Subject: Palletizing robot arm for our rental fleet, 300 a year

We rent packing-line machinery to food, drink and feed plants for their busy seasons. We need a four-axis palletizing robot arm that lifts 200 kg, gripper included, with a reach of 3,150 mm from its upright axis to the centre of the tool face. The load always stays level. It may measure 1,200 x 800 mm in plan, centred under the tool face.

Our cell plans assume 105 degrees/s at the waist, 107 at the shoulder, 114 at the elbow and 242 at the tool face, with half a turn of the waist each way. At 2,300 mm from the upright axis, the tool face must work from 300 to 1,900 mm above the floor.

Our grippers fit ISO 9409-1-160-6-M10. They need an 8-pole M12 socket and 6 bar air through an 8 mm hose at the wrist. The arm is bolted down, and its base must fit a plinth of 1,200 x 800 mm. The control cabinet, fed with 380 V three-phase, is a separate order.

Each unit moves to a new site several times a year, by fork truck or crane, so it may weigh 1,800 kg at most. Drivers are new to it every time. Sooner or later one will run an axis into its end stop at full speed with a full load. Only a cheap part that we can change on site may suffer. After a motor change, our fitter must find each axis's zero again without measuring equipment.

The plants are dusty and get splashed. Drives, pivots and the connector box should meet IP54.

We can pay 32,000 euros a unit without the cabinet, at 300 units a year.

**Design reasoning**

**What the pallet asks of the arm**

The payload weighs 1.96 kN. At full reach it tilts the base with 1.96 x 3.16 = 6.2 kN m, and I estimate 18 kN m with the arm's own weight. Even centred over a foot 640 mm wide, 1,500 kg resists only 1,500 x 9.81 x 0.32 = 4.7 kN m, so anchors must hold it. At 36 kN m sideways, twice the static moment, the four M20 anchors on the lifted side, on average 0.56 m from the foot's far edge, pull 36 / (4 x 0.56) = 16 kN each. A full-speed stop on the forward blocks adds 2.3 x 156 / 22 = 16 kN m on average to the 18, and more at its peak, so the anchors' load must be worked out again with the new blocks.

**Reach, and the angle that limits it**

The shoulder stands 300 mm ahead of the waist axis and 750 mm up. The tool axis lies 260 mm ahead of the wrist pivot. The arms are 1,280 and 1,350 mm long. Opened to 164 degrees they span 2,604 mm, which gives a reach of 3,164 mm.

A motor at the elbow would be simplest, but motor and reducer weigh 42 + 57 = 99 kg and would load the shoulder with another 1.24 kN m. I put them on the turret, where they turn a crank. A drive link carries the motion to the forearm's tail.

This parallelogram weakens as it flattens. Crank and tail stand at 178 degrees to the forearm, so the crank still meets the link at 18 degrees at both limits, 20 and 164 degrees between the arms. If the brake slips there, the link carries 72 x 192.75 / 0.8 / (0.6 x sin 18°) = 94 kN. A 400 mm crank would make that 140 kN, so the crank is 600 mm. The link bows out by 160 mm, so 94 kN bends its middle with 15 kN m, to about 320 MPa. Common ductile irons yield at 250 to 370, so a strong enough grade or a deeper link must be fixed before release.

**A level load without a fifth drive**

The payload's offset from the wrist pivot asks 1.96 x 0.26 = 510 N m to hold it level. That is more than the tool drive's rated torque, so a fifth drive would be at least as large, and it would ride at the arm's end. The price decides for two iron rods and a rocker, which tie the wrist to the turret. The upper rod's lever is shortest with the forearm 15 degrees up: 500 x sin 18° = 154 mm, or 3.3 kN from the payload. The lower rod's is shortest with the lower arm fully back: 500 x sin 13° = 112 mm, or 4.5 kN.

**Springs instead of a larger shoulder drive**

With the lower arm level, two nested springs pull 17.9 kN at a lever of 269 mm, or 4.8 kN m. I estimate that 4.35 kN m is left for the shoulder at most. Without springs it would need about 9 kN m, nearly twice its reducer's rating. A gas cylinder would be lighter, but a rented unit could come back with its pressure lost.

The springs are long and soft, 24.6 N/mm over a 350 mm stroke. They still reach 785 MPa at full lean, so they must be shot-peened and preset.

**What each drive gives**

Shoulder and elbow share one motor and one reducer type. Rated torque is 33.4 x 192.75 x 0.8 = 5,150 N m, held to the reducer's 4,900; the peak is 12,250. The payload asks 1.96 x 1.35 = 2.65 kN m of the elbow, and I estimate 3.9 with the arm's weight. At 114 degrees/s the motor turns at 3,660 rpm of its 4,000.

The waist uses the same motor through 142:1, for 3,800 N m rated and 9,800 peak. Full speed at full reach stores 6.5 kJ, an inertia of about 3,870 kg m², so starting takes 0.7 s.

The tool drive gives 479 N m rated and 1,198 peak. A load of the largest plan size has 200 x (1.2² + 0.8²) / 12 = 35 kg m² and needs 490 N m to reach speed in 0.3 s.

**Cables through a turning waist**

A motor on the waist axis would force the cables outside, where forks and pallets catch them. The waist motor therefore stands beside a hollow reducer and drives it through a spur stage. The tool motor is arranged in the same way. An acetal liner with an 80 mm bore carries the trunk through the waist.

Half a turn over 0.65 m twists it 277 degrees a metre, too much for jacketed servo cable. The servo cores pass loose in a sleeve, and their jackets begin above the waist. The gripper's cable and air hose run on inside both arms to the wrist.

**Eight pivots from one set of parts**

All eight link pivots use two taper roller bearings 32008, a seal, a locknut, a ground shim and a cap. Seven have the same pressed pin; the eighth is the end of the elbow shaft. A fitter carries one kit, and the pins are made 2,100 a year.

**Iron where it is stiff, aluminium where it swings**

At 300 a year, patterns pay for themselves, and welded boxes would need jigs and stress relief for every unit. The links are ductile iron, sand cast round cores, with walls of 12 mm in the base, 10 in the lower arm and 8 in the forearm. Casting asks for 1.5 degrees of draft, 4 mm of stock on machined faces and bosses that a cutter can reach. The wrist housing is A356 aluminium, because its weight acts at the arm's end.

Shafts and link pins are turned from 42CrMo4 and ground. The wrist bracket, the cable mast and the covers of the arms' windows are laser-cut sheet. Motors, reducers, bearings, seals and connectors are bought.

Each arm reducer drives its link by friction under 18 M16 screws: 18 x 102 kN x 0.15 x 89 mm = 24.5 kN m, above the 17.3 at which the brake slips.

**Stops that may be spent**

Polyurethane blocks catch the arm. A single block takes 2.6 kJ and the forward pair 3.3, against 2.3 from the shoulder and 1.7 from the elbow. A shoulder motor still pushing with 12.25 kN m uses up the single block's spare 0.3 kJ in 0.3 / 12.25 = 0.024 rad, or 1.4 degrees. Over a block's whole give the push adds 12.25 x 35 / 232 = 1.8 kJ with the arm back and 12.25 x 22 / 156 = 1.7 forward. The weight that the springs leave adds up to 4.35 x 35 / 232 = 0.7, so the shoulder needs blocks for at least 4.8 kJ. Either axis can strike the two blocks between the arms, which need up to 2.3 + (12.25 + 4.35) x 35 / 422 = 3.7. The crank's block on the turret comes nearest, at 1.7 + 12.25 x 35 / 542 = 2.5 of its 2.6, but that is too close for an estimated energy. Larger blocks also give further, so the motor pushes for longer. Their size, their seats and the travel that they cost have still to be worked out.

A fixed waist stop of the same width would cost about 12 degrees each way. The stop pin meets a swinging dog instead, which frees the full half-turn. At full speed the 60 mm pin bends at about 16 kN m. A new one goes in from above, once the old one's bent end has been sawn off under the turret.

**Building, moving and mending**

The waist is built upside down and stood up. Then come the lower arm with its crank, the shoulder drives, forearm, wrist, rocker, links and the preloaded balancer. The harness is drawn in last, and the clips inside the arms close through windows.

Each motor comes off by four screws, and its brake with it. To keep the arm from falling, a 30 mm pin first locks the lower arm or the crank to the turret, and an M8 screw keeps the pin in. The holes line up at zero. There the lower arm is upright, where weight and springs have almost no lever, and the forearm is level. The crank's pin holds 3.9 / 0.215 = 18.1 kN across a gap of 64 mm. Even held at one end only, it would see 18.1 x 64 / 2.65 = 437 MPa, and tempered 42CrMo4 bears about 750; a 20 mm pin would see 1,475. A pin left in can bend when the drive starts, so each carries a red flag. If a motor dies where its hole doesn't line up, a crane must hold the arm before the screws come out. The same two pins find zero on shoulder and elbow, and a 10 mm pin does it on the waist; a two-pin gauge does it at the tool flange. The base has threads for bolt-on fork pockets, and the turret has four for hoist rings.

**Check against the brief**

- Payload 200 kg: drive torques suffice at low speed on the estimated weights; to be tested.
- Reach: 3,164 mm as drawn, to be checked again once the elbow's blocks are chosen. They may take at most 4 of the 164 degrees, which leaves 3,150 mm.
- Load kept level: met by the two parallelograms, whose rods are as long as the arms.
- Load of 1,200 x 800 mm: met, 490 N m of 1,198.
- Speeds: motor speed suffices on all four axes, but torque isn't shown. At 3,660 rpm the elbow motor's 7 kW are 18 N m, or 2.8 kN m at the crank, below the estimated 3.9. The shoulder motor gives 3.0 kN m at its full speed, below the estimated 4.35. Both motors' torque curves and heat over a cycle must be worked out.
- Waist travel: met, 180 degrees each way.
- Working height at 2,300 mm: met, from below 300 mm to 2,118 mm.
- Tool face, socket and air: met, with six M10 on 160 mm, an 8-pole M12 and an 8 mm hose.
- Plinth: met, 1,075 x 640 mm with the sockets.
- Mass: met on an estimate of 1,500 kg; to be weighed.
- Fork truck and crane: the threads are there; the bolt-on pockets and rings are extra items. The pockets aren't drawn yet, and their strength and the balance on the forks must be worked out. Four sling legs need a hook 4.5 m above the feet, which some halls lack.
- Full-speed overrun: not met yet. Even with one axis moving and its motor cut off, the shoulder can bring up to 2.3 + 0.7 = 3.0 kJ to a single block's 2.6 before its brake grips. The blows on arm and waist are to be tested. The tool axis has no end stop, so only the control's travel limit protects the gripper's lines. If hose or cable tears, the load may drop, so the gripper needs valves that keep its grip without air or current.
- Zero without measuring equipment: met once the pins and gauge are made; the model has only their holes.
- IP54: to be tested. Base and arms are open, so the lines inside rely on their sheaths and sleeves.
- Price: not costed; quotes must be set against the 32,000 euros before release. Four drives instead of five, three equal motors, springs and shared pivots serve it.

Weak spots remain. The springs depend on good peening and presetting. The root of the turret's left cheek and the balancer head may keep small shrinkage voids away from machined faces, so first castings should be cut open. Some tooling holes in curved skin, and the locking holes in the lower arm and the crank, keep unchamfered mouths. A hand can reach them, so they must be deburred.

**The blocks are still too small**

The model that follows doesn't have the larger blocks yet, and they hold up its release, as do the drive link's strength and the price. The gripper isn't part of the arm, so its owner has to confirm the valves; they must be there before the first lift.

design.py (build123d, millimetres) builds the pieces and their assembly, and ends with product, the parts list, where each made piece names the folder of its shop programs. Its other words: bodies: what moves as one, the first standing still; joins: how the copies of a body hold; joints: a tree, each at 0 in the pose drawn; loops: pins that close a linkage; couples: gears, screws, belts and cables; followers: pushed along until they touch; springs: their two ends; order: each copy with the way it comes from, and how far; show: about six seconds of the product at work; stands: false if it is held, hung or bolted down; mounted: what a wall, door or bench holds; pushed: stays until it is moved on; yearly: how many are made in a year; spec: the ratings, loads, sizes and flows of such a product; drives: what moves each axis; tools: tool points with their payload; unit: two parts of one bought reducer or screw; harnesses: wires and cables with their ends, holds and runs, cut to length. Part 1 of 5:

FILE: design.py
"""Four-axis palletizing robot: 200 kg, reach 3150."""

import math
from bisect import bisect
from collections import defaultdict, namedtuple
from functools import cache
from itertools import accumulate

from build123d import *


def polar(r, angle, centre=(0, 0)):
    return centre[0] + r * math.cos(math.radians(angle)), centre[1] + r * math.sin(math.radians(angle))


def bolt_circle(d, count, first=0, centre=(0, 0)):
    return tuple(polar(d / 2, first + 360 * k / count, centre) for k in range(count))


# ---- Axes and links. Side-view points are (x, z); a link's own z points to the robot's right.
SHOULDER = (300, 750)
LOWER_ARM, FOREARM, CRANK = 1280, 1350, 600
LEAN = -24  # the lower arm from upright; the forearm lies level
CRANK_ANGLE = 178  # crank and forearm tail, from the forearm
LEVEL_ARM, LEVEL_ANGLE = 500, 33  # both arms of the rocker
FLANGE_OUT, FLANGE_DOWN = 260, 185
ANCHOR_UP = 275  # the balancer's lower pin above the shoulder
WAIST_RANGE, SHOULDER_RANGE, ELBOW_RANGE, FLANGE_RANGE = (-180, 180), (-44, 100), (-15, 120), (-360, 360)
PAYLOAD = 200

ARM_ANGLE = 90 - LEAN
ELBOW = polar(LOWER_ARM, ARM_ANGLE, SHOULDER)
WRIST = polar(FOREARM, 0, ELBOW)
TAIL, FRONT_ARM, REAR_ARM = polar(CRANK, CRANK_ANGLE), polar(LEVEL_ARM, LEVEL_ANGLE), polar(LEVEL_ARM, 180 - LEVEL_ANGLE)
CRANK_PIN, TAIL_PIN = polar(CRANK, CRANK_ANGLE, SHOULDER), polar(CRANK, CRANK_ANGLE, ELBOW)
TURRET_PIN, REAR_PIN = polar(LEVEL_ARM, 180 - LEVEL_ANGLE, SHOULDER), polar(LEVEL_ARM, 180 - LEVEL_ANGLE, ELBOW)
FRONT_PIN, TOWER_PIN = polar(LEVEL_ARM, LEVEL_ANGLE, ELBOW), polar(LEVEL_ARM, LEVEL_ANGLE, WRIST)
ANCHOR_PIN = polar(ANCHOR_UP, 90, SHOULDER)
BALANCER = math.dist(ELBOW, ANCHOR_PIN)

# ---- Shop standards
DRAFT, STOCK, LEAD_IN, BLEND = 1.5, 4, 1, 4
PITCH = {3: 0.5, 4: 0.7, 5: 0.8, 6: 1, 8: 1.25, 10: 1.5, 12: 1.75, 16: 2}
CLEARANCE = {3: 3.4, 4: 4.5, 5: 5.5, 6: 6.6, 8: 9, 10: 11, 12: 13.5, 16: 17.5}
COUNTERBORE = {5: 10, 6: 11, 8: 15, 10: 18, 12: 20, 16: 26}
SCREW_HEAD = {3: (5.5, 2.5), 4: (7, 3), 5: (8.5, 4), 6: (10, 5), 8: (13, 6), 10: (16, 8), 12: (18, 10), 16: (24, 14)}  # ISO 4762: head, key
DRILL_POINT, CUTTER = 118, 20
SLIP, SNUG, TIGHT, PRESS = 0.05, 0.02, 0.01, 0.05  # off a spigot; off a shank or a bearing's seat (N7); on a bearing's journal (k6); on a pressed bush
RIM_BREAK, RIM_TIP = 1, 1.5  # the chamfer round a faced boss, wide enough for the casting's scatter, and how deep its cutter's point runs
MOUTH = 0.4  # the chamfer on a hole that a hand meets
DOWEL_FLOAT = 1  # each way along the slot that takes a reducer's dowel
TOOLING = 9  # holes by which a casting is bolted to the mill's table

# ---- Bearings (bore, outside, width), lip seals, and KM locknuts (thread, pitch, outside, width)
PIN_BEARING, WRIST_BEARING, ROCKER_BEARING, ELBOW_BEARING = (40, 68, 19), (50, 80, 20), (60, 95, 23), (80, 125, 29)
CRANK_BEARING, WAIST_GEAR_BEARING, FLANGE_GEAR_BEARING = (55, 100, 31), (120, 150, 16), (50, 65, 7)
PIN_SEAL, WRIST_SEAL, ROCKER_SEAL, ELBOW_SEAL, KEEL_SEAL = (45, 60, 8), (60, 80, 8), (75, 95, 10), (95, 125, 12), (95, 115, 12)
WAIST_SEAL, INPUT_SEAL, FLANGE_SEAL = (100, 120, 12), (55, 72, 8), (40, 55, 7)
SEAL_LEAD = (2.5, 5)  # rise and length of the cone that opens a seal's lip, to DIN 3760
RING_RELIEF = 2  # between a gear bearing's inner ring and its housing
KM8, KM10, KM12, KM16 = (40, 1.5, 58, 9), (50, 1.5, 70, 11), (60, 2, 80, 11), (80, 2, 105, 15)

# ---- Link pivots: an overhung pin in a lug, two bearings in the link's eye, a cap
LUG, LUG_D = 54, 108
PIN_SHANK, SHANK_PRESS, PIN_COLLAR = 55, 0.03, 70
EYE_D, EYE_WIDE, EYE_GAP, EYE_LIP = 102, 70, 5, 13
PIN_SPACER = 5  # it keeps the nut off the cage, as the lip does the seal
PIN_SHIM = 3  # between cap and outer ring; it is ground to the gap that each eye measures, for 0.03 of preload
CAP_D, CAP_THICK, CAP_SCREW = 98, 8, 5
CAP_HOLES = bolt_circle(83, 4, 45)
KEEPER_D, KEEPER_THICK, KEEPER_SCREW = 84, 10, 12

# ---- Across the robot, from its middle plane
OUTPUT_FACE, CHEEK_IN, CHEEK_PANEL, REDUCER_SEAT, CHEEK_OUT, PIN_FACE = 135, 190, 215, 235, 255, 277
ADAPTER_D, ADAPTER_BOSS, ADAPTER_THICK, ADAPTER_FLANGE, ADAPTER_SPIGOT = 340, 241, 28, 18, 4
ELBOW_HUB, FORK_IN, FORK_OUT = 108, 114, 178
ROCKER_IN, ROCKER_OUT = 190, 282
ROCKER_LIP, ROCKER_SPACER = 15, 9  # the seal's room; the shoulder between the two bearings, which stand back to back and bear 51 apart
NOSE, EAR_IN, EAR_OUT, EAR_POCKET = 80, 85, 160, (90, 18)
TOWER_FACE = PIN_FACE - LUG - 2 * EYE_GAP - EYE_WIDE
ELBOW_CAP_D, WRIST_CAP_D, BIG_CAP_THICK, BIG_CAP_PILOT = 186, 158, 12, 3
ELBOW_CAP_HOLES, WRIST_CAP_HOLES = bolt_circle(160, 6), bolt_circle(130, 6)
Flange = namedtuple("Flange", "d thick holes screw")
ELBOW_FLANGE, WRIST_FLANGE = Flange(160, 12, bolt_circle(132, 6), 10), Flange(88, 8, bolt_circle(75, 6), 6)  # they fix the two shafts in their forks
CAGE_ROOM, WRIST_NECK = 8, 6  # for the cages: between an elbow bearing and its inner seal, and on the wrist's spacer

# ---- Zeroing: at an axis's zero a pin passes through both of its links; at the flange a gauge with two pins bridges them
ZERO_PIN, LOCK_PIN = 10, 30  # the thick pins, at shoulder and elbow, also hold the arm while a motor is off
LOCK_SCREW = ((-35, 0),)  # M8, beside each thick pin; it keeps the pin in
WAIST_ZERO, SHOULDER_ZERO, ELBOW_ZERO = (-235, -130), (200, 90), (215, 187)  # a place; radius and angle about the shoulder
FLANGE_ZERO = (135, 0, -60)  # on the back of the wrist housing

# ---- Servo motors. box: the terminal box's width, height, start and end
Servo = namedtuple("Servo", "name frame flange body cap_d cap pilot circle screw shaft length collar key end_screw box sockets kg rated peak")
BIG_SERVO = Servo("AC servo motor 180 frame, 380 V 7 kW 33.4 N m, to 4000 rpm, with 24 V spring brake of 72 N m and absolute encoder", 180, 20, 370, 110, 80, 114.3, 200, 12, 35, 79, (42, 9), (10, 8, 50), 8, (84, 48, 270, 362), (23, 17), 42, 33.4, 100)
SMALL_SERVO = Servo("AC servo motor 130 frame, 380 V 2 kW 9.6 N m, to 3000 rpm, with 24 V spring brake of 12 N m and absolute encoder", 130, 12, 180, 84, 50, 110, 145, 8, 22, 55, (28, 7), (6, 6, 32), 6, (62, 34, 130, 176), (17, 17), 10, 9.6, 24)
SOCKET_OUT, MOTOR_SPIGOT = 18, 3

# ---- Two-stage cycloidal reducers, from the output face up
WAIST_MOTOR_ANGLE, FLANGE_MOTOR_ANGLE = 138, 98
Reducer = namedtuple("Reducer", "name ratio length body flange_d flange pilot case_holes case_screw carrier_d carrier race spigot out_holes out_screw dowel sun cranks spur tube kg drain", defaults=[0])
CARRIER_POSTS = (60, 180, 300)
POST_SCREWS = ((98, -24), (98, -8), (98, 8), (98, 24), (71, 11), (71, -11))  # 18 M16 at 102 kN carry an emergency stop's 24.5 kN m by friction
WAIST_REDUCER = Reducer("hollow two-stage cycloidal reducer, size 400C, 35.6 to 1, 3920 N m", 35.6, 130, 430, 484, (74, 120), 370, bolt_circle(455, 20, WAIST_MOTOR_ANGLE + 9), 12,
                        340, 104, 18, (200, 8), bolt_circle(290, 12, 15), 16, (12, polar(145, 60)), 134, 118, (106, 124), 100, 105, 90)
ARM_REDUCER = Reducer("two-stage cycloidal reducer, size 500N, 192.75 to 1, 4900 N m", 192.75, 120, 284, 325, (100, 120), 284, bolt_circle(305, 24, 7.5), 12,
                      230, 112, 12, (100, 8), tuple(polar(r, post + turn) for post in CARRIER_POSTS for r, turn in POST_SCREWS), 16, (12, polar(102, 22)), 26, 56, (8, 24), 0, 57)
FLANGE_REDUCER = Reducer("hollow two-stage cycloidal reducer, size 50C, 32.5 to 1, 490 N m", 32.5, 71, 236, 236, (3, 63), 200, bolt_circle(218, 8, FLANGE_MOTOR_ANGLE + 22.5), 8,
                         160, 56, 10, (70, 5), bolt_circle(128, 6, 15), 10, (8, polar(64, 45)), 58, 53, (58, 68), 40, 15, 189)
RING_PINS, GEAR_EFFICIENCY = 40, 0.8
DOWEL_SEAT = 1.25  # diameters of a dowel that are pressed into its carrier; as much stands out
# An arm reducer's friction joint stays dry: a cap over each screw shuts its hole off from the grease room, and an O-ring runs round the output face
CARRIER_SUNK, SEALING_CAP, OUTPUT_O_RING = 27, (COUNTERBORE[ARM_REDUCER.out_screw], 6.5), 220
BONDED_SEAL = (8.7, 10.6, 14, 1)  # under the input gear's screw: bore of the lip, bore and outside of the ring, thickness

# ---- Spur stages ahead of the hollow reducers; heights from the reducer's output face
Stage = namedtuple("Stage", "module pinion wheel wheel_z wheel_wide pinion_wide hub sleeve_d holes screw collar_d")
WAIST_STAGE = Stage(3, 24, 96, 162, 32, 40, 56, 166, bolt_circle(146, 6), 8, 128)
FLANGE_STAGE = Stage(2, 50, 96, 111, 20, 26, 38, 86, bolt_circle(70, 6), 6, 55)
BACKLASH = 0.12
# A collar on each wheel carries the gear bearing's inner ring and pushes the bearing into its seat. Both rings are tight, so the bearing has C3 clearance
WHEEL_COLLAR, COLLAR_ROOT, GEAR_END_PLAY = 3.5, 1, 0.5  # its height and root radius; between the outer ring and the housing's shoulder
WHEEL_SUNK = 7  # the counterbores of a wheel's screws, shallow enough for a driver to pass the collar

# ---- Base. Outlines are rounds (x, y, radius), anticlockwise; a negative radius is hollow, a lone number a fillet
BASE_TOP, FOOT_TOP, BASE_WALL, BASE_CEILING, BASE_ROOF, BASE_SLOPE = 270, 36, 12, 244, 235, 7.5
FEET = [(380, -240), (380, 240), (-380, 240), (-380, -240)]
FOOT_R, FOOT_BAY = 80, 285
SOLE_D, BASE_BOSS = 2 * FOOT_R - 8, 350  # the faced bosses under each foot and under the reducer
SIDE_PAD, SIDE_PAD_LEAN = 310, 3
SIDE_PAD_BACK = 276  # upright, so that each pad thickens toward the floor, from where it is fed
SIDE_PAD_OUTLINE = [(100, 20, 10), (72, 142, 30), (-127, 142, 30), (-155, 20, 10)]
FORK_HOLES = tuple((x, up) for x in (-125, 70) for up in (50, 110))  # M16 in each pad, for the fork pockets that the robot travels with
RIB, RIB_RING, RIB_UNDER, RIB_ANGLES = 14, 180, 155, (0, 38, 90, 142)  # a ring under the reducer's seat, and eight ribs from it to the walls
ANCHOR_HOLES = tuple((math.copysign(395, x), y + math.copysign(1, y) * across) for x, y in FEET for across in (-45, 40))
WASHER_SEAT = 42  # its cutter runs out into a cast vee, which leaves no sharp rim
BASE_DOWELS = ((335, -265), (335, 265))
BASE_TOOLING = tuple((x, y) for x in (-300, 290) for y in (-295, 295))
BASE_BODY = [(308, -112, 55), (308, 112, 55), (130, 235, 70), (-160, 245, 60), (-345, 80, 55), (-345, -80, 55), (-160, -245, 60), (130, -235, 70)]
BOX_FRONT, BOX_BACK, BOX_HALF, BOX_TOP, BOX_LEAN = -365, -590, 135, 330, 12
PLATE_WIDE, PLATE_HIGH, PLATE_THICK, GASKET = 220, 260, 6, 3  # the gasket lies on a milled face
PLATE_WINDOW, WINDOW_R, WINDOW_CHAMFER, PLATE_R = (176, 216), 12, 2, 8
PLATE_HOLES = tuple((x, y) for x in (-100, -34, 34, 100) for y in (-118, -40, 40, 118) if abs(x) > PLATE_WINDOW[0] / 2 or abs(y) > PLATE_WINDOW[1] / 2)
# The stop pin's sleeve takes a slow overrun. At full speed and reach (6.5 kJ) the pin bends, at 16 kN m through about 20 degrees, and is renewed from above
STOP_RADIUS, STOP_D, STOP_TIP, STOP_TOP = 285, 60, 312, 490
STOP_HEAD, STOP_BOSS, STOP_MOUTH, STOP_SLEEVE = Flange(88, 8, bolt_circle(75, 2, 90), 6), 110, (72, 15), (80, 58, 40)  # the sleeve is stretched onto the pin
DOG_X, DOG_SEAT, DOG_THICK, DOG_LONG, DOG_HUB, DOG_TIP, DOG_SWING = -420, 310, 30, 160, 28, 18, 32  # it lets the waist pass 180 by 2 degrees
DOG_BLOCK, DOG_BLOCK_TOP = [(-324, -117, 14), (-324, 117, 14), (-472, 117, 14), (-472, -117, 14)], DOG_SEAT + DOG_THICK
# A spring on the dog's tail pulls it back to the middle with 56 to 77 N, so that the stop pin always meets its flank
DOG_TAIL, DOG_TAIL_R, DOG_ANCHOR, DOG_SPRING_Z = 34, 9, 95, DOG_BLOCK_TOP + 8  # the spring's two pins lie behind the pivot
DOG_SPRING, SPRING_PIN = (1.6, 12, 50), (6, 35, 4.2, 3)  # wire, outside, free length; diameter, length, neck, and its place under the top
BULKHEAD = (-392, -374)  # it shuts the connector box off from the open base
ENTRY, ENTRY_Z, ENTRY_CORED = (100, 66, 16), 108, 38  # the cable entry on it
ENTRY_BORE, ENTRY_SEAT, ENTRY_NOSE = 50, 16, 53  # the entry's rubber nose is squeezed into the drilled hole, and seals there
ENTRY_HOLES = tuple((x, y) for x in (-40, 40) for y in (-22, 22))
CABLE_WAY, LINER_BORE, LINER_COLLAR = 93, 80, (102, 4)  # an acetal liner keeps the trunk off the cored hole and the waist tube, which traps its collar
FRAME_EARTHS, EARTH_PAD_D, TURRET_EARTH = [(-404, y, 255) for y in (-70, 70)], 16, (95, 55)

# ---- Turret
TURRET_UNDER = BASE_TOP + WAIST_REDUCER.flange[1]
TURRET_R, TURRET_PLATE, GEAR_ROOF, WAIST_PAD = 325, 430, 502, 510
WAIST_MOTOR = polar(WAIST_STAGE.module * (WAIST_STAGE.pinion + WAIST_STAGE.wheel) / 2, WAIST_MOTOR_ANGLE)
CHEEK_R, CHEEK_RIM, CHEEK_TOP, CHEEK_LUG = 205, 27, 1085, EYE_D - 6
RIGHT_CHEEK = [(365, 420, 26), (*SHOULDER, CHEEK_R), (*TURRET_PIN, CHEEK_TOP - TURRET_PIN[1]), (-215, 770, -200), (-85, 665, -70), (-80, 470, 120), (-174, 420, 26)]
RIGHT_PANEL = [(338, 422, 22), (*SHOULDER, CHEEK_R - CHEEK_RIM), (-15, 997, 25), (-215, 770, -227), (-85, 665, -97), (-80, 470, 93), (-151, 422, 22)]
LEFT_CHEEK = [(365, 420, 26), (*SHOULDER, CHEEK_R), 50, (*ANCHOR_PIN, CHEEK_TOP - ANCHOR_PIN[1]), 50, (*SHOULDER, CHEEK_R), (-110, 768, -175), (-80, 470, 120), (-174, 420, 26)]
LEFT_PANEL = [(338, 422, 22), (*SHOULDER, CHEEK_R - CHEEK_RIM), (-110, 768, -202), (-5, 560, 20), (-3, 422, 22)]
MOTOR_POCKET = [(-62, 446, 14), (-62, 480, 14), (-150, 480, 14), (-150, 446, 14)]
CABLE_WINDOW = [(115, 478, 20), (115, 555, 20), (85, 555, 20), (85, 478, 20)]
TAIL_WINDOW = [(-8, 462, 16), (-8, 536, 16), (-90, 512, 40), (-120, 462, 16)]
FRONT_WALL = [(370, 410, 14), (417, 513, 10), (386, 513, 10), (350, 410, 14)]
FRONT_RECESS, FRONT_RECESS_AT = [(-38, 0, 14), (38, 0, 14)], ((409, 468), -22)
PANEL_HOLES = tuple((165, z) for z in (480, 520, 560))
# At full speed with the payload the shoulder carries 2.3 kJ and the elbow 1.7. A block gives half its height and takes 5.4 J a cubic centimetre:
# 2.6 kJ for a tall one, and 3.3 kJ for the low pair on the ledge. Its screws lie in wells
BUFFER_PLATE, BUFFER_HOLES, BUFFER_HIGH = (120, 60, 6), ((-25, 0), (25, 0)), {"Buffer": 70, "Ledge buffer": 44}
LEDGE, LEDGE_TILT, LEDGE_WIDE = (348, 520), 20, 64  # the corner of the ledge behind the front wall, which carries the shoulder's buffers
LEDGE_POCKETS, LEDGE_ROOF = [[(way * 38, -6, 14), (way * 180, -6, 14)] for way in (-1, 1)], 38  # cored from below, for even walls
FRONT_BUFFERS, HORN_BUFFER = (-64, 64), 125  # to the left, on the ledge and on its back
CRANK_BUFFER, CRANK_POST = ((-200, 493), 102, -5), [(100, -23, 10), (100, 23, 10), (-54, 23, 10), (-54, -23, 10)]  # it lies along the crank: place, facing, to the left; its post
# Four M16 swivel hoist rings on milled seats, 515 and 535 apart fore and aft, stand round the centre of mass from full lean back to upright.
# With the lower arm 5 back and the forearm 50 down, four legs reach one hook, 4.5 m above the feet, clear of every link
HOIST_SEAT, HOIST_THREAD, HOIST_Y = 44, 27, 219
HOIST_FRONT, HOIST_RIGHT, HOIST_LEFT = 30, 66, (-60, 287)  # the angle on both cheeks' rings; along the right cheek's top from its pin; on the plate
TURRET_TOOLING = tuple((x, way * y) for x, y in ((-110, 290), (110, 290), (225, 165), (255, 165), (285, 165), (250, 125), (285, 125), (250, 90)) for way in (-1, 1))
CHEEK_TOOLING = ((35, 590), *((x, 520) for x in range(200, 330, 18)))
WAIST_GREASE = (polar(130, -100), polar(130, -150))  # fill and vent; the drain is low in the reducer's case
MOTOR_CLIPS = {"right": (80, -140), "left": (80, 140)}
MAST_HOLES = ((68, -50), (98, -50))

# ---- Lofted links: rows (x, y0, y1, z0, z1, fullness, parting)
LOWER_ARM_ROWS = [(-150, -150, 150, -128, 128, 7, 0), (60, -162, 128, -130, 130, 7, 0), (170, -180, 62, -133, 133, 7, 0), (300, -196, 24, -135, 135, 7, 0), (490, -203, 6, -140, 140, 7, 0),
                  (770, -177, 42, -155, 155, 7, 0), (970, -142, 82, -168, 168, 7, 0), (1150, -114, 104, -173, 173, 7, 0), (1382, -102, 102, -173, 173, 7, 0)]
LOWER_ARM_WALL, FOOT_ROOM, PRONG, WASHER_BOSS, ARM_HUB = 10, 185, (20, 65), 66, 55
HORN_ANGLE, HORN_FACE = 111, 132  # the horn's head meets its buffer flat, over the block's whole width, as the arm leans back
HORN, HORN_HEAD = [(60, -40, 60), (255, 33, 10), (255, 53, 10), (60, 53, 10)], [(205, 28, 10), (255, 33, 10), (255, 53, 10), (205, 53, 10)]
ARM_BUFFERS, PEDESTAL_WALL = (((518, 29), 103), ((855, 79), 92)), 18  # along the arm's back: the crank meets one, the forearm's tail the other
PEDESTAL = [(70, -54, 10), (70, 54, 10), (-70, 54, 10), (-70, -54, 10)]
ARM_COVER = ((682, 31), 99)  # place and facing
PRONG_BOSS, FORK_BOSS, ELBOW_BOSS, NOSE_BOSS, TAIL_LUG = 84, 188, 184, 132, LUG_D - 4
ARM_TOOLING = ((330, -145), (710, -22), (835, 0), (900, -112))
TAIL_RELIEF = [(1160, 66, 20), (1160, 150, 20), (1034, 135, 20), (1120, 72, 20)]  # the forearm's tail dips in here at full reach
SCOOP = ((850, -166), 23, 140)  # under the fork: its tip, slope and radius
ARM_RING = ((775, -70, 155), 3.5, 44, 72, 3)  # the groove on each flank: place, tilt, inside, outside, depth
FOREARM_ROWS = [(-656, -35, 77, -23, 23, 3, 0), (-500, 22, 148, -40, 40, 3, 0), (-400, 52, 203, -62, 62, 3, 0), (-300, 60, 248, -84, 84, 3, 0), (-200, 30, 280, -102, 102, 3, 0), (-100, -62, 301, -111, 111, 3, 0),
                (0, -104, 310, -113, 113, 3, 0), (100, -60, 313, -113, 113, 3, 0), (210, 52, 311, -111, 111, 3, 0), (320, 90, 304, -108, 108, 3, 0), (450, 96, 288, -101, 101, 3, 0), (600, 84, 258, -92, 92, 3, 0),
                (800, 56, 212, -81, 81, 3, 0), (1000, 18, 160, -75, 75, 3, 0), (1200, -30, 106, -73, 73, 3, 0), (1420, -70, 70, -73, 73, 3, 0)]
FOREARM_WALL, FOREARM_FLAT, KEEL_SLOT = 8, 104, 45
FOREARM_CREASE = ((120, 240), 800, 4)  # each flank is sunk under an arch: its crown, radius and depth
NIPPLE_PAD, NIPPLE_ANGLE = 108, -60  # under the hub
FOREARM_ROOM = [(-460, 46, 160, -37, 37, 3, 0), (-400, 62, 191, -52, 52, 3, 0), (-300, 70, 238, -74, 74, 3, 0), (-200, 66, 270, -89, 89, 3, 0), (0, 66, 299, -92, 92, 3, 0), (210, 84, 302, -92, 92, 3, 0), (320, 100, 295, -92, 92, 3, 0), (450, 105, 279, -92, 92, 3, 0)] + [
    (x, y0 + FOREARM_WALL, y1 - FOREARM_WALL, z0 + FOREARM_WALL, z1 - FOREARM_WALL, n, mid) for x, y0, y1, z0, z1, n, mid in FOREARM_ROWS[-5:-1]] + [(1285, -38, 78, -63, 63, 3, 0)]
FOREARM_COVERS = (((470, 93), -93), ((1000, 16), -102))
CABLE_PORT = [(1215, 32, 24), (1125, 54, 24)]
FOREARM_TOOLING = ((-500, 85), (330, 215), (1170, 43))
CRANK_ROWS = [(0, 78, 128, -112, 112, 4, 0), (110, 76, 128, -98, 66, 4, 0), (230, 70, 126, -92, 20, 4, 0), (360, 22, 84, -76, 32, 4, 0), (480, -20, 29, -58, 48, 4, 0), (656, -22, 22, -56, 56, 4, 0)]
CRANK_HUB_D, CRANK_HUB = 240, 63
LINK_BOW, LINK_DEEP, LINK_THICK = 160, 88, 52
ROD_DEEP, ROD_THICK, ROD_FLARE = 68, 36, 220

# ---- Rocker
ROCKER_R, ROCKER_TIP, ROCKER_RIM = 112, 54, 18
ROCKER_LUG, ROCKER_HUB, ROCKER_BOSS = 2 * ROCKER_TIP - 16, 140, ELBOW_CAP_D + 6
ROCKER_OUTLINE = [(0, 0, ROCKER_R), 1600, (*FRONT_ARM, ROCKER_TIP), 500, (*REAR_ARM, ROCKER_TIP), 1600]
ROCKER_TOOLING = ((-190, 115), (190, 115))

# ---- Wrist housing, from its pivot
FLANGE_D, FLANGE_THICK = 200, 32
EAR_D, TOWER_LUG = WRIST_CAP_D + 2, LUG_D - 4
WRIST_OUTPUT = FLANGE_THICK - FLANGE_DOWN
WRIST_UNDER, WRIST_ROOF, FLANGE_PAD = WRIST_OUTPUT + FLANGE_REDUCER.flange[1], 7, 10
FLANGE_MOTOR = polar(FLANGE_STAGE.module * (FLANGE_STAGE.pinion + FLANGE_STAGE.wheel) / 2, FLANGE_MOTOR_ANGLE, (FLANGE_OUT, 0))
WRIST_FLOOR = [(375, -110, 25), (365, 30, 35), (285, 188, 28), (175, 188, 28), (160, 100, 25), (160, -110, 25)]
WRIST_WALL = [(0, 0, 78), (384, -66, 20), (*FRONT_ARM, 58), (372, 270, 50), (65, 232, -150)]
WRIST_WINDOW = [(358, 88, 16), (378, 205, 16), (330, 228, 16), (222, 112, 14), (226, 86, 14)]
WRIST_RIB = [(0, 0, 76), (170, -58, 24), (170, -20, 24)]
TOWER_FRONT = [(-125, -60, 12), (45, -60, 12), (42, -5, 12), (-104, 205, 12), (-125, 205, 12)]
TOWER_WINDOW = [(-90, 20, 8), (-24, 20, 8), (-88, 110, 8)]
WRIST_GREASE = (polar(70, -40, (FLANGE_OUT, 0)), polar(70, -140, (FLANGE_OUT, 0)))
WRIST_TOOLING = ((160, 92), (376, -72), (160, -92), (331, 114))
WRIST_POCKETS = [[(*at, 11), (*to, 11)] for at, to in zip(WRIST_TOOLING, ((165, 106), (338, -110), (183, -112), (320, 122)))]  # cored from below, for even walls
EAR_RECESS = (44, 66, 36)  # radii and depth
WALL_TOOLING = ((108, -42), (108, -8))
WRIST_BRACKET_HOLES = ((174, 140), (205, 203))
TOOL_HOLES, TOOL_DOWEL, TOOL_PILOT = bolt_circle(160, 6, 30), (80, 0), (100, 8)  # ISO 9409-1-160-6-M10

# ---- Balancer, from the elbow down
BARREL_D, BARREL_BORE, BARREL = 273, 248, (110, 866)
TOP_COVER, BOTTOM_COVER, COVER_SPIGOT = 16, 26, 6
BARREL_SEAT, SPIGOT_D = 249, 248.8
BARREL_HOLES = bolt_circle((BARREL_D + BARREL_BORE) / 2, 12, 15)
ROD_D, ROD_NECK, ROD_LONG, ROD_THREAD, ROD_PITCH = 40, 95, 740, 30, 1.5  # the rod between its shoulders
ROD_PLAY, RING_PLAY = 0.15, 0.8
SEAT_THICK, NUT_POCKET, GUIDE_RING = 16, (70, 33), (236, 12)
SEAT_STEPS = [(196, 4), (156, 35)]  # diameter and height; each centres a spring
SEAT_TOP = SEAT_STEPS[-1][1]
SPRING_GUIDE, GUIDE_STUB = (152, 142, 290), (143, 16)  # a greased tube that keeps the inner spring from buckling, and its seat on the cover
GUIDE_BUSH, BUSH_FLANGE, WIPER = (56, 70), Flange(86, 10, bolt_circle(72, 4, 45), 6), (ROD_D, 50, 7)  # the bush goes in from outside
GREASE_ROOM, GREASE_WAY, BREATHER = (44, 16), 12, (0, 51)  # behind the wiper: diameter and depth; the way to it, under the cover's face
SEAT_AT = BALANCER - ROD_NECK - ROD_LONG - SEAT_TOP
SPRING_ROOM = BARREL[1] - COVER_SPIGOT - SEAT_AT
Spring = namedtuple("Spring", "wire outer coils free step hand")
# Together 24.6 N/mm: 10.4 kN with the arm upright, 19 kN at full lean. With the payload they leave the shoulder 4350 N m at most.
# Every pick strokes them, so they are soft and long, ground, shot-peened and preset. With the curvature factor of EN 13906-1
# they go from 430 MPa upright to 690 at full reach and 785 at full lean, where 69 is left between their coils
OUTER_SPRING, INNER_SPRING = Spring(21, 242, 12.5, 1150, 0, "right"), Spring(17, 194, 15.5, 1135, SEAT_STEPS[0][1], "left")

# ---- Harness fittings and the connector plate
COVER_D, COVER_THICK, COVER_WINDOW, COVER_HOLES = 106, 3, 68, bolt_circle(88, 4, 45)
CLIP_BAR, CLIP_BAR_DOWN = (24, 16), 55  # a bar cast across the arm under each window carries the clip
MAST_THICK, MAST_HIGH, MAST_LOW, MAST_REACH = 6, 300, 250, 150
MAST_CLIPS = ((0, MAST_HIGH), (MAST_REACH, MAST_LOW))  # the trunk arches from a clip on the waist's axis to a second one, which grips the servo cables' jackets
Clip = namedtuple("Clip", "d screw run arc grams")
TRUNK_CLIP, JACKET_CLIP, ARM_CLIP = Clip(25, 21, 9.45, 302, (15.4, 3.4)), Clip(35, 27, 11.43, 308, (19.8, 4.7)), Clip(18, 17, 7.85, 296, (12.4, 2.5))
CLIP_BAND, CLIP_LINER, CLIP_WIDE, CLIP_OVER, CLIP_BEND, CLIP_LEGS = 1, 1.8, 15, 17.4, 1.5, 2.2
SHEET, RING_LUG, LOCK_WASHER, PLAIN_WASHER = 4, 0.8, (6.8, 11.8, 1.6), (6.4, 12, 1.6)
POWER_SOCKET, POWER_CUTOUT = (0, -75), (112, 35)
POWER_HOLES = tuple((x, POWER_SOCKET[1] + y) for x in (-65, 65) for y in (-16, 16))  # size 24 B housing
SIGNAL_SOCKET, TOOL_SOCKET, AIR_INLET, EARTH_STUD = (-60, -20), (-15, -20), (22, -20), (62, -20)
BOARD, BOARD_AT, STANDOFF = (110, 70, 1.6), (0, 58), 12
BOARD_HOLES = tuple((x, y) for x in (-50, 50) for y in (-30, 30))
CELL_AT, CELL_PEGS = (-44, -5), (10.4, 27.4)  # the holder of a 17 x 33.5 cell
WRIST_CLIP, WRIST_TAB, WRIST_OUTLETS = (85, 250), 238, ((240, -66), (268, -66))


# ======== Shapes that many pieces share ========

SLOPE = math.tan(math.radians(DRAFT))
ON_BASE = (Align.CENTER, Align.CENTER, Align.MIN)
RIGHT_SIDE = Plane.XZ


def belt_normal(a, ra, b, rb):
    """The way that the straight run from one round to the next looks."""
    return math.degrees(math.atan2(b[1] - a[1], b[0] - a[0]) - math.acos(max(-1, min(1, round((ra - rb) / math.dist(a, b), 12)))))


def outline(rounds, inset=0.0):
    """The line that a belt takes about the rounds."""
    circles = []
    for k, item in enumerate(rounds):
        if not isinstance(item, tuple):
            (xa, ya, ra), (xb, yb, rb) = rounds[k - 1], rounds[(k + 1) % len(rounds)]
            span = math.dist((xa, ya), (xb, yb))
            turn = math.acos(((ra + item) ** 2 + span ** 2 - (rb + item) ** 2) / (2 * (ra + item) * span))
            item = (*polar(ra + item, math.degrees(math.atan2(yb - ya, xb - xa) - turn), (xa, ya)), -item)
        circles.append((item[:2], item[2] - inset))
    pairs = list(zip(circles, circles[1:] + circles[:1]))
    normals = [belt_normal(*a, *b) for a, b in pairs]
    edges = []
    for k, ((a, ra), (b, rb)) in enumerate(pairs):
        swing = (normals[k] - normals[k - 1]) % 360 - 360 * (ra < 0)
        edges.append(Edge.make_three_point_arc(*(polar(ra, normals[k - 1] + swing * share, a) for share in (0, 0.5, 1))))
        if math.dist(start := polar(ra, normals[k], a), end := polar(rb, normals[k], b)) > 1e-3:
            edges.append(Edge.make_line(start, end))
    return Wire(edges)


def slab(rounds, z0, z1, edge=0, on=Plane.XY, draft=DRAFT, inset=0.0):
    """A drafted plate, widest at z0, its far edge rounded."""
    wires = [on.offset(z) * outline(rounds, inset + abs(z - z0) * math.tan(math.radians(draft))) for z in (z0, z1)]
    plate = Solid.make_loft(wires, ruled=True)
    far = plate.faces().filter_by(on).sort_by(Axis(on.origin, on.z_dir * (z1 - z0)))[-1]
    return plate.fillet(edge, far.edges()) if edge else plate


def parted(rounds, z0, z1, edge=0, on=Plane.XY, parting=0):
    """A plate that is drafted both ways from the parting."""
    return slab(rounds, parting, z0, edge, on) + slab(rounds, parting, z1, edge, on)


def revolved(points, on=Plane.XY):
    with BuildPart() as ring:
        with BuildSketch(Plane.XZ):
            Polygon(*(p for k, p in enumerate(points) if math.dist(p, points[k - 1]) > 1e-6), align=None)
        revolve(axis=Axis.Z)
    return ring.part if on is Plane.XY else on * ring.part


def boss(at, d, z0, z1, on=Plane.XY):
    """A drafted boss that is d across at its top, z1."""
    return on * (Pos(at) * revolved([(0, z0), (d / 2 + SLOPE * abs(z1 - z0), z0), (d / 2, z1), (0, z1)]))


def barrel(at, d, z0, z1, parting=0):
    """A boss through the parting, where it is d across."""
    return Pos(at) * revolved([(0, z0), (d / 2 - SLOPE * abs(z0 - parting), z0), (d / 2, parting), (d / 2 - SLOPE * abs(z1 - parting), z1), (0, z1)])


def blended(body, *bosses, r=BLEND):
    """Joins each boss to the body with a fillet round its foot."""
    with BuildPart() as casting:
        add(body)
        for each in bosses:
            add(each)
            fillet(casting.edges(Select.NEW), r)
    return casting.part


def bore_core(at, d, z0, z1, prints=30):
    """A round core with a tapered print at each end."""
    return Pos(at) * revolved([(0, z0 - prints - 2), (d / 2 - 3, z0 - prints), (d / 2, z0), (d / 2, z1), (d / 2 - 3, z1 + prints), (0, z1 + prints + 2)])


def facing(at, z, way=1, on=Plane.XY):
    """The plane of a face at height z that looks up (1) or down (-1)."""
    return Plane(on.from_local_coords((*at, z)), x_dir=on.x_dir, z_dir=on.z_dir * way)


def edgewise(at, angle):
    """The plane of a pad on a link's back or belly."""
    return Plane((*at, 0), x_dir=(0, 0, 1), z_dir=(*polar(1, angle), 0))


def crosswise(at, angle, left=0, way=1):
    """The plane of a face that runs across the turret; its x points to the left (1) or right (-1)."""
    nx, nz = polar(1, angle)
    return Plane((at[0], left, at[1]), x_dir=(0, way, 0), z_dir=(nx, 0, nz))


def lengthwise(on):
    """The same face, with its x along the link."""
    return Plane(on.origin, x_dir=on.y_dir, z_dir=on.z_dir)


def radial(r, angle, z, tilt=0):
    """The plane of a spot on a rim; tilt turns it upward."""
    out, up = polar(1, tilt)
    return Plane((*polar(r, angle), z), x_dir=(*polar(1, angle + 90), 0), z_dir=(*polar(out, angle), up))


def flipped(points):
    """A pattern as the mating face sees it."""
    return tuple((x, -y) for x, y in points)


def section(x, y0, y1, z0, z1, n, mid, slope):
    """The outline across a link at x. n: 2 an ellipse, 6 nearly square. Both halves lean in from mid by slope."""
    y, half, edges = (y0 + y1) / 2, (y1 - y0) / 2, []
    for high in (z1 - mid, z0 - mid):
        lean = min(slope * abs(high), 0.6 * half)
        turns = [k * math.pi / 400 for k in range(401)]
        rise = [abs(math.sin(t)) ** (2 / n) if 0 < k < 400 else 0 for k, t in enumerate(turns)]
        fine = [Vector(x, y + (half - lean * r) * math.copysign(abs(math.cos(t)) ** (2 / n), math.cos(t)), mid + high * r) for t, r in zip(turns, rise)]
        run = [0, *accumulate((b - a).length for a, b in zip(fine, fine[1:]))]
        spots = [(bisect(run, s := run[-1] * k / 12) - 1, s) for k in range(1, 12)]
        points = [fine[0], *(fine[i] + (fine[i + 1] - fine[i]) * ((s - run[i]) / (run[i + 1] - run[i])) for i, s in spots), fine[-1]]
        ways = [Vector(0, -lean, way * high).normalized() * (run[-1] / 12) for way in (1, -1)]
        edges.append(Edge.make_spline(points, ways, parameters=list(range(13)), scale=False))
    return Wire(edges)


def round_end(row, depth):
    """Rows that close a link round its joint."""
    x, y0, y1, z0, z1, n, mid = row
    y, rows = (y0 + y1) / 2, []
    for f in (0.12, 0.2, 0.3, 0.4, 0.5, 0.6, 0.7, 0.8, 0.87, 0.93, 0.97, 0.99, 1):
        narrow = 1 - (1 - f) ** 4 * 1.3
        rows.append((x + depth * (1 - math.sqrt(1 - f * f)), y + (y0 - y) * f, y + (y1 - y) * f, mid + (z0 - mid) * narrow, mid + (z1 - mid) * narrow, n, mid))
    return rows


def even(rows, count):
    """Rows at even steps, on curves that pass through the given ones and never overshoot them."""
    steps = [math.hypot(b[0] - a[0], max(abs(v - u) for u, v in zip(a[1:5], b[1:5]))) for a, b in zip(rows, rows[1:])]
    rates = [[(v - u) / h for u, v in zip(a, b)] for a, b, h in zip(rows, rows[1:], steps)]
    slopes = [rates[0], *([2 * p * q / (p + q) if p * q > 0 else 0 for p, q in zip(a, b)] for a, b in zip(rates, rates[1:])), rates[-1]]
    out = []
    for i in range(count):
        s, k = i * sum(steps) / (count - 1), 0
        while k < len(steps) - 1 and s > steps[k]:
            s, k = s - steps[k], k + 1
        t, h = s / steps[k], steps[k]
        out.append([(1 + 2 * t) * (1 - t) ** 2 * a + t * (1 - t) ** 2 * h * p + t * t * (3 - 2 * t) * b + t * t * (t - 1) * h * q for a, b, p, q in zip(rows[k], rows[k + 1], slopes[k], slopes[k + 1])])
    return out


def lofted(rows, start=0, end=0, count=40):
    """A smooth drafted solid along X; start and end are the radii of round ends."""
    rows = even((round_end(rows[0], start) if start else rows[:1]) + rows[1:-1] + (round_end(rows[-1], -end)[::-1] if end else rows[-1:]), count)
    near = [(rows[max(k - 1, 0)], rows[min(k + 1, count - 1)]) for k in range(count)]
    steep = [min(math.hypot(1, max(abs(b[1] - a[1]), abs(b[2] - a[2])) / (b[0] - a[0])), 4) for a, b in near]
    return Solid.make_loft([section(*row, SLOPE * s) for row, s in zip(rows, steep)])


# ======== Machined features: each lies on a plane that looks out of the metal ========

Faced = namedtuple("Faced", "name on d inner rim", defaults=[0, 0])  # rim: the diameter of the cast boss, whose edge is chamfered
Flat = namedtuple("Flat", "name on wide high")
Broken = namedtuple("Broken", "name on long")  # a chamfer on the edge along the plane's y, with the metal toward -x
Notched = namedtuple("Notched", "name on wide long")  # a flat that a cutter's side makes, reaching in from the plane's +x
Bored = namedtuple("Bored", "name on d depth cored top lead", defaults=[0, 0, LEAD_IN])
Slotted = namedtuple("Slotted", "name on d depth")  # for a dowel of that diameter, along the plane's x
Drilled = namedtuple("Drilled", "name on points d depth mouth", defaults=[0])
Sunk = namedtuple("Sunk", "name on points d depth mouth", defaults=[0])
Reamed = namedtuple("Reamed", "name on points d depth mouth", defaults=[0])
Tapped = namedtuple("Tapped", "name on points d depth fine mouth", defaults=[0, 0])


def pilot(holes):
    """Diameter and full depth of the drill that a hole starts with."""
    if isinstance(holes, Tapped):
        pitch = holes.fine or PITCH[holes.d]
        return round(holes.d - pitch + 0.01, 1), holes.depth + math.ceil(3 * pitch)
    return (holes.d - 0.15, holes.depth) if isinstance(holes, Reamed) else (holes.d, holes.depth)


def drill_tip(d):
    return d / 2 / math.tan(math.radians(DRILL_POINT / 2))


def flat_bottomed(holes):
    return isinstance(holes, Sunk) or pilot(holes)[0] > 25


def slot_outline(slot):
    return [(way * DOWEL_FLOAT, 0, (slot.d + SNUG) / 2) for way in (-1, 1)]


def chips(feature):
    """What a feature takes out of the piece."""
    if isinstance(feature, Flat):
        return [feature.on * Solid.make_box(feature.wide, feature.high, STOCK + 1, Plane((-feature.wide / 2, -feature.high / 2, 0)))]
    if isinstance(feature, Broken):
        wedge = Wire.make_polygon([(x - RIM_BREAK, -feature.long / 2, z) for x, z in ((-1, 1), (RIM_TIP, -RIM_TIP), (2 * RIM_TIP + 1, 1))])
        return [feature.on * Solid.extrude(Face(wedge), (0, feature.long, 0))]
    if isinstance(feature, Notched):
        return [feature.on * slab([(way * feature.long / 2, CUTTER / 2, CUTTER / 2) for way in (-1, 1)], -feature.wide / 2, feature.wide, on=Plane.YZ, draft=0)]
    if isinstance(feature, Slotted):
        return [feature.on * Solid.extrude(Pos(0, 0, 1) * Face(outline(slot_outline(feature))), (0, 0, -1 - feature.depth))]
    r = feature.d / 2
    if isinstance(feature, Faced):
        broken = [(feature.rim / 2 - RIM_BREAK + k * RIM_TIP, -deep) for k, deep in enumerate((0, RIM_TIP, 0)) if feature.rim]
        return [revolved([(feature.inner / 2, 0), *broken, (r, 0), (r, STOCK + 1), (feature.inner / 2, STOCK + 1)], feature.on)]
    if isinstance(feature, Bored):
        return [revolved([(0, 0.5 - feature.top), (r + feature.lead + 0.5, 0.5 - feature.top), (r, -feature.top - feature.lead), (r, -feature.depth), (0, -feature.depth)], feature.on)]
    d, deep = pilot(feature)
    point = [(0, -deep)] if flat_bottomed(feature) else [(web, -deep - drill_tip(d - 0.1)) for web in (0.05, 0)]
    mouth = [(r + feature.mouth + 1, 1), (r, -feature.mouth)] if feature.mouth else [(r, 1)]
    hole = revolved([(0, 1), *mouth, (r, -feature.depth), (d / 2, -feature.depth), (d / 2, -deep), *point])
    return [feature.on * (Pos(at) * hole) for at in feature.points]


def machined(blank, features):
    with BuildPart() as piece:
        add(blank)
        for feature in features:
            add(chips(feature), mode=Mode.SUBTRACT, clean=False)
    return piece.part


# Steps are (diameter, where it ends), from start up z; threads are (diameter, pitch, from, to); roots give a shoulder's radius by its place;
# leads are the places of the edges that enter a seal.
Turned = namedtuple("Turned", "start outside inside edge threads holes roots leads", defaults=[(), 0.5, (), (), {}, ()])


def contour(start, steps, edge, way, leads=()):
    """The (radius, z) corners of an outside (1) or inside (-1) row of steps, each standing edge chamfered."""
    points = []
    for k, (d, end) in enumerate(steps):
        for z, other, along in ((steps[k - 1][1] if k else start, k - 1, 1), (end, k + 1, -1)):
            rise = way * (d - steps[other][0]) / 2 if 0 <= other < len(steps) else math.inf
            c, long = SEAL_LEAD if z in leads else [min(edge, rise)] * 2
            points += [(d / 2 - way * c, z), (d / 2, z + along * long)][::along] if rise > 0.1 and d else [(d / 2, z)]
    return [p for k, p in enumerate(points) if not k or math.dist(p, points[k - 1]) > 1e-6]


def turned(sizes):
    inside = contour(sizes.start, sizes.inside, sizes.edge, -1) or [(0, sizes.start), (0, sizes.outside[-1][1])]
    with BuildPart() as piece:
        with BuildSketch(Plane.XZ) as half:
            Polygon(*contour(sizes.start, sizes.outside, sizes.edge, 1, sizes.leads), *inside[::-1], align=None)
            for (d, z), (next_d, _) in zip(sizes.outside, sizes.outside[1:]):
                if z in sizes.roots:
                    fillet(half.vertices().sort_by_distance((min(d, next_d) / 2, z, 0))[0], sizes.roots[z])
        revolve(axis=Axis.Z)
        for holes in sizes.holes:
            add(chips(holes), mode=Mode.SUBTRACT)
    return piece.part


def screw_holes(on, points, d, through, sunk=0, mouth=0):
    return [Drilled("screw holes", on, points, CLEARANCE[d], through + 1)] + [Sunk("counterbores", on, points, COUNTERBORE[d], sunk, mouth)] * bool(sunk)


CENTRE = ((0, 0),)


def port(name, on, deep, d=5):
    """An M10x1 thread for a nipple, plug or breather, and the way behind it."""
    return [Tapped(name, on, CENTRE, 10, 9, 1), Drilled(f"{name} way", on, CENTRE, d, deep)]


def dowel_slot(on, unit):
    """The pilot centres a reducer's carrier, and its dowel only clocks it: the slot points at the axis."""
    d, at = unit.dowel
    middle = on.from_local_coords(at)
    return Slotted("dowel slot", Plane(middle, x_dir=middle - on.origin, z_dir=on.z_dir), d, DOWEL_SEAT * d + 1)


# ======== Castings ========


def lug_cuts(at, face, way, on=Plane.XY, rim=0):
    """A pin's seat: the face for its collar with the bore, and the face for its keeper."""
    front, back = facing(at, face, way, on), facing(at, face - way * LUG, -way, on)
    return [Faced("pin face", front, LUG_D + 6, rim=rim), Bored("pin seat", front, PIN_SHANK, LUG + STOCK + 1), Faced("keeper face", back, LUG_D + 6, rim=rim)]


def eye_cuts(at, way, on=Plane.XY):
    front, back, cored = facing(at, way * EYE_WIDE / 2, way, on), facing(at, -way * EYE_WIDE / 2, -way, on), PIN_SEAL[1] - 2 * STOCK
    return [Faced("cap face", front, EYE_D + 6, cored - 2, EYE_D), Bored("bearing seat", front, PIN_BEARING[1] - SNUG, EYE_WIDE - EYE_LIP, cored), Bored("seal seat", front, PIN_SEAL[1], EYE_WIDE + 0.5, cored, EYE_WIDE - EYE_LIP),
            Tapped("cap screws", front, CAP_HOLES, CAP_SCREW, 15), Faced("inner face", back, EYE_D + 6, cored - 2, EYE_D)]


def eye(at):
    return barrel(at, EYE_D + 2, -EYE_WIDE / 2 - STOCK, EYE_WIDE / 2 + STOCK)


def lying_disc(d, z0, z1, on):
    """A disc whose axis lies in the parting: the stock on its faces rises to the parting, for draft."""
    r, rim, middle = d / 2 + 1, STOCK / 2, STOCK + 0.5
    with BuildPart() as disc:
        with BuildSketch(Plane(on.origin, x_dir=(0, 0, 1), z_dir=Vector(0, 0, 1).cross(on.z_dir))):
            Polygon((0, z0 - middle), (r, z0 - rim), (r, z1 + rim), (0, z1 + middle), (-r, z1 + rim), (-r, z0 - rim), align=None)
        extrude(amount=r, both=True)
        with Locations(on.offset((z0 + z1) / 2)):
            Cylinder(d / 2, z1 - z0 + 4 * STOCK, mode=Mode.INTERSECT)
    return disc.part


def eye_core(at):
    return bore_core(at, PIN_SEAL[1] - 2 * STOCK, -EYE_WIDE / 2 - STOCK, EYE_WIDE / 2 + STOCK)


def output_cuts(on, hub, tight=0.0):
    """The face that an arm reducer's carrier is bolted to."""
    unit = ARM_REDUCER
    cored = unit.spigot[0] - 2 * STOCK
    return [Faced("reducer face", on, CRANK_HUB_D + 6, cored - 2, CRANK_HUB_D), Bored("reducer pilot", on, unit.spigot[0] - tight, hub + 1, cored),
            Tapped("carrier screws", on, unit.out_holes, unit.out_screw, 29), dowel_slot(on, unit)]


def cover_pad(on):
    return revolved([(0, -22), (COVER_D / 2 + 5, -22), (COVER_D / 2 + 1, 1), (0, 1)], on)


def inner_pad(on):
    return revolved([(0, -18), (COVER_D / 2 - 2, -18), (COVER_D / 2 + 8, 0), (0, 0)], on)


def cover_core(on):
    """Opens a cover's window; its print forms the pad's face."""
    r = COVER_D / 2 + 3
    return revolved([(0, -45), (COVER_WINDOW / 2, -45), (COVER_WINDOW / 2, 0), (r, 0), (r, 20), (0, 50)], on)


def clip_bar(on):
    return on.offset(-CLIP_BAR_DOWN - CLIP_BAR[1]) * Solid.make_box(400, *CLIP_BAR, Plane((-200, -CLIP_BAR[0] / 2, 0)))


def cover_cuts(on):
    return [Tapped("cover screws", on, COVER_HOLES, CAP_SCREW, 9), Tapped("clip screw", on.offset(-CLIP_BAR_DOWN), CENTRE, 6, CLIP_BAR[1] + 3)]


def spring_pin_hole(on, height):
    """height: the face's, above the floor."""
    d, long, _, head = SPRING_PIN
    return Drilled("spring pin", on, CENTRE, d, height - (DOG_SPRING_Z + head - long))


# ---- Base
def box_back(z):
    return BOX_BACK + (z - FOOT_TOP) * math.tan(math.radians(BOX_LEAN))


BASE_SEAT, BASE_INSIDE, FOOT_FACE = facing((0, 0), BASE_TOP), facing((0, 0), BASE_ROOF, -1), facing((0, 0), FOOT_TOP)
BOX_FACE = Plane((box_back(180), 0, 180), x_dir=(0, -1, 0), z_dir=(-polar(1, BOX_LEAN)[0], 0, polar(1, BOX_LEAN)[1]))
WASHER_FACE = FOOT_FACE.offset(-2)
BASE_PILOT = WAIST_REDUCER.spigot[1] + 0.2
BASE_FIRST = [Drilled("tooling holes", FOOT_FACE, BASE_TOOLING, TOOLING, FOOT_TOP + STOCK, MOUTH)]

BASE_CUTS = [*(Faced("foot", facing(foot, 0, -1), 2 * FOOT_R, rim=SOLE_D) for foot in FEET),
             Faced("reducer face", BASE_SEAT, BASE_BOSS + 6, CABLE_WAY - STOCK, BASE_BOSS), Bored("reducer pilot", BASE_SEAT, WAIST_REDUCER.spigot[0], BASE_PILOT, CABLE_WAY),
             Bored("liner seat", BASE_SEAT, LINER_COLLAR[0] + 1, BASE_PILOT + LINER_COLLAR[1], CABLE_WAY, BASE_PILOT),
             Drilled("carrier screws", BASE_SEAT, WAIST_REDUCER.out_holes, CLEARANCE[16], BASE_TOP - BASE_ROOF + 1), dowel_slot(BASE_SEAT, WAIST_REDUCER),
             Broken("lower edge of the gasket face", Plane((box_back(STOCK), 0, STOCK), x_dir=(-1, 0, 0), z_dir=(0, 0, -1)), 2 * BOX_HALF),
             Faced("dog seat", facing((DOG_X, 0), DOG_SEAT), 2 * DOG_HUB), Tapped("dog pivot", facing((DOG_X, 0), DOG_SEAT), CENTRE, 16, 28),
             Drilled("anchor holes", WASHER_FACE, ANCHOR_HOLES, 24, FOOT_TOP, MOUTH), Reamed("floor dowels", FOOT_FACE, BASE_DOWELS, 16, FOOT_TOP + 1, MOUTH)]
BASE_SPOTS = [Faced("screw seat", BASE_INSIDE, 330, 250), *(Faced("washer seat", facing(at, 0, on=WASHER_FACE), WASHER_SEAT) for at in ANCHOR_HOLES)]
EARTH_PADS = [Plane(at, x_dir=(0, 0, 1), z_dir=(-1, 0, 0)) for at in FRAME_EARTHS]
ENTRY_FACE, PAD_FACES = radial(-BULKHEAD[0], 180, ENTRY_Z), [radial(SIDE_PAD, angle, FOOT_TOP - 2, SIDE_PAD_LEAN) for angle in (-90, 90)]
GASKET_FACE = Flat("gasket face", facing((0, -12), 0, on=BOX_FACE), 2 * BOX_HALF, BOX_TOP + 12)
BASE_LAST = [Tapped("plate screws", BOX_FACE, PLATE_HOLES, 6, 13), *(Tapped("earth screw", pad, CENTRE, 6, 12) for pad in EARTH_PADS), Tapped("entry screws", ENTRY_FACE, ENTRY_HOLES, 6, 11),
             Drilled("cable entry", ENTRY_FACE, CENTRE, ENTRY_BORE, BULKHEAD[1] - BULKHEAD[0] + STOCK), Reamed("zeroing hole", facing(WAIST_ZERO, BASE_TOP - STOCK), CENTRE, ZERO_PIN, 14), spring_pin_hole(facing((DOG_X - DOG_ANCHOR, 0), BOX_TOP), BOX_TOP),
             *(Tapped("fork pocket screws", face, tuple((way * x, up) for x, up in FORK_HOLES), 16, 38, mouth=MOUTH) for face, way in zip(PAD_FACES, (1, -1)))]


def connector_box(wall, z0, stock=0):
    with BuildPart() as box:
        for z in (z0, BOX_TOP - wall):
            back, front = box_back(z) + wall - stock, BOX_FRONT - wall + (BOX_TOP - z) * SLOPE
            with BuildSketch(Plane.XY.offset(z)):
                with Locations(((back + front) / 2, 0)):
                    RectangleRounded(front - back, 2 * (BOX_HALF - min(wall, BASE_WALL) - z * SLOPE), 14)
        loft(ruled=True)
        fillet(box.edges().group_by(Axis.Z)[-1], 8)
    return box.part


def side_pads():
    with BuildPart() as pads:
        extrude(RIGHT_SIDE * Face(outline(SIDE_PAD_OUTLINE)), amount=SIDE_PAD + STOCK, both=True)
        for face in PAD_FACES:
            split(bisect_by=face, keep=Keep.BOTTOM)
        split(bisect_by=Plane.XY.offset(FOOT_TOP - 2))
        fillet([edge for face in PAD_FACES for edge in pads.faces().filter_by(face).edges().sort_by(Axis.Z)[1:]], 6)
    return pads.part


@cache
def base_skin():
    with BuildPart() as base:
        body = blended(slab(BASE_BODY, FOOT_TOP - 2, BASE_TOP - STOCK, 10, draft=BASE_SLOPE), side_pads(), r=2 * BLEND)
        add(blended(body, slab([(*FEET[0], FOOT_R), FOOT_BAY, *((*foot, FOOT_R) for foot in FEET[1:])], STOCK, FOOT_TOP, 6), connector_box(0, STOCK, STOCK), boss((0, 0), BASE_BOSS, BASE_ROOF, BASE_TOP + STOCK)))
        add([revolved([(WASHER_SEAT / 2 + x * RIM_TIP, z * RIM_TIP) for x, z in ((-2, 1), (0, -1), (2, 1))], facing(at, FOOT_TOP)) for at in ANCHOR_HOLES], mode=Mode.SUBTRACT)
        for _, y in FEET[2:]:
            with BuildPart(mode=Mode.PRIVATE) as gusset:
                add(slab([(-170, y * 0.98, 17), (-435, y * 0.98, 17)], FOOT_TOP - 2, 250))
                split(bisect_by=Plane((-455, 0, FOOT_TOP), z_dir=(-2, 0, 2.4)), keep=Keep.BOTTOM)
            add(gusset.part)
        add([boss(foot, SOLE_D, STOCK + 1, -STOCK) for foot in FEET])
        add(slab(DOG_BLOCK, FOOT_TOP, DOG_BLOCK_TOP, 3))
        pocket = [(DOG_X, 0, DOG_HUB + 5), *((*polar(DOG_LONG, way * DOG_SWING, (DOG_X, 0)), DOG_TIP + 0.2) for way in (-1, 1))]  # its walls back the dog beyond where the pin strikes
        add([slab(pocket, DOG_BLOCK_TOP + 1, DOG_SEAT - STOCK, 2), boss((DOG_X, 0), 2 * (DOG_TAIL + DOG_TAIL_R + STOCK), DOG_BLOCK_TOP + 1, DOG_SEAT - STOCK)], mode=Mode.SUBTRACT)
        add(boss((DOG_X, 0), 2 * DOG_HUB - 10, BASE_ROOF, DOG_SEAT + STOCK))
    return base.part


@cache
def base_prints():
    """The core's ends: under the floor, in the cable way, and in the plate's window, where it touches the mould."""
    with BuildPart() as window:
        with BuildSketch(BOX_FACE.offset(-40)):
            RectangleRounded(*PLATE_WINDOW, WINDOW_R)
        extrude(amount=40 - WINDOW_CHAMFER)
        extrude(window.faces().sort_by(Axis(BOX_FACE.origin, BOX_FACE.z_dir))[-1], amount=WINDOW_CHAMFER + polar(STOCK, BOX_LEAN)[0], taper=-45)
    return [slab(BASE_BODY, STOCK, -60, inset=BASE_WALL), bore_core((0, 0), CABLE_WAY, BASE_ROOF, BASE_TOP + STOCK), window.part]


def base_ribs():
    """The roof's underside with its ring and ribs."""
    with BuildPart() as ribs:
        with BuildSketch(Plane.XY.offset(RIB_UNDER)) as plan:
            for angle in RIB_ANGLES:
                Rectangle(-sum(BULKHEAD), RIB, rotation=angle)
            Circle(RIB_RING + RIB / 2)
            fillet(plan.vertices().sort_by_distance((0, 0, 0))[:4 * len(RIB_ANGLES)], 3 * BLEND)
            Circle(RIB_RING - RIB / 2, mode=Mode.SUBTRACT)
        extrude(amount=BASE_CEILING + 1 - RIB_UNDER)
    return blended(ring(0, -2 * BULKHEAD[0], BASE_CEILING, BASE_TOP), ribs.part, r=1.5 * BLEND)


@cache
def base_core():
    with BuildPart() as core:
        add(slab(BASE_BODY, FOOT_TOP, BASE_CEILING + 1, 7, draft=BASE_SLOPE, inset=BASE_WALL))
        add(slab(BASE_BODY, FOOT_TOP, STOCK, draft=0, inset=BASE_WALL))
        Box(-2 * BOX_BACK, 2 * SIDE_PAD_BACK, BASE_TOP, align=ON_BASE, mode=Mode.INTERSECT)
        add(base_ribs(), mode=Mode.SUBTRACT)
        add(connector_box(22, 22))
        with Locations((BOX_FRONT, 0, FOOT_TOP)), GridLocations(0, 100 + RIB, 1, 2):  # they hollow the dog's block
            Box(50, 100 - RIB, DOG_SEAT, align=ON_BASE)
        add(revolved([(125, BASE_TOP), (128, BASE_ROOF - STOCK), (162, BASE_ROOF - STOCK), (165, BASE_TOP)]), mode=Mode.SUBTRACT)
        with Locations((sum(BULKHEAD) / 2, 0, STOCK)):
            Box(BULKHEAD[1] - BULKHEAD[0], 2 * BOX_HALF, BOX_TOP, align=ON_BASE, mode=Mode.SUBTRACT)
        with Locations(ENTRY_FACE):
            Cylinder(ENTRY_CORED / 2, 80)
        add(slab(DOG_BLOCK, DOG_SEAT + FOOT_TOP, DOG_SEAT - STOCK - 20, 3), mode=Mode.SUBTRACT)
        add([boss((DOG_X, 0), 40, BOX_TOP, DOG_SEAT - 48), *(boss((0, 0), EARTH_PAD_D, -25, 0, pad) for pad in EARTH_PADS)], mode=Mode.SUBTRACT)
        for end in base_prints():
            add(end)
    return core.part


@cache
def make_base():
    return machined(base_skin() - base_core(), BASE_FIRST + BASE_CUTS + BASE_SPOTS + [GASKET_FACE] + BASE_LAST)
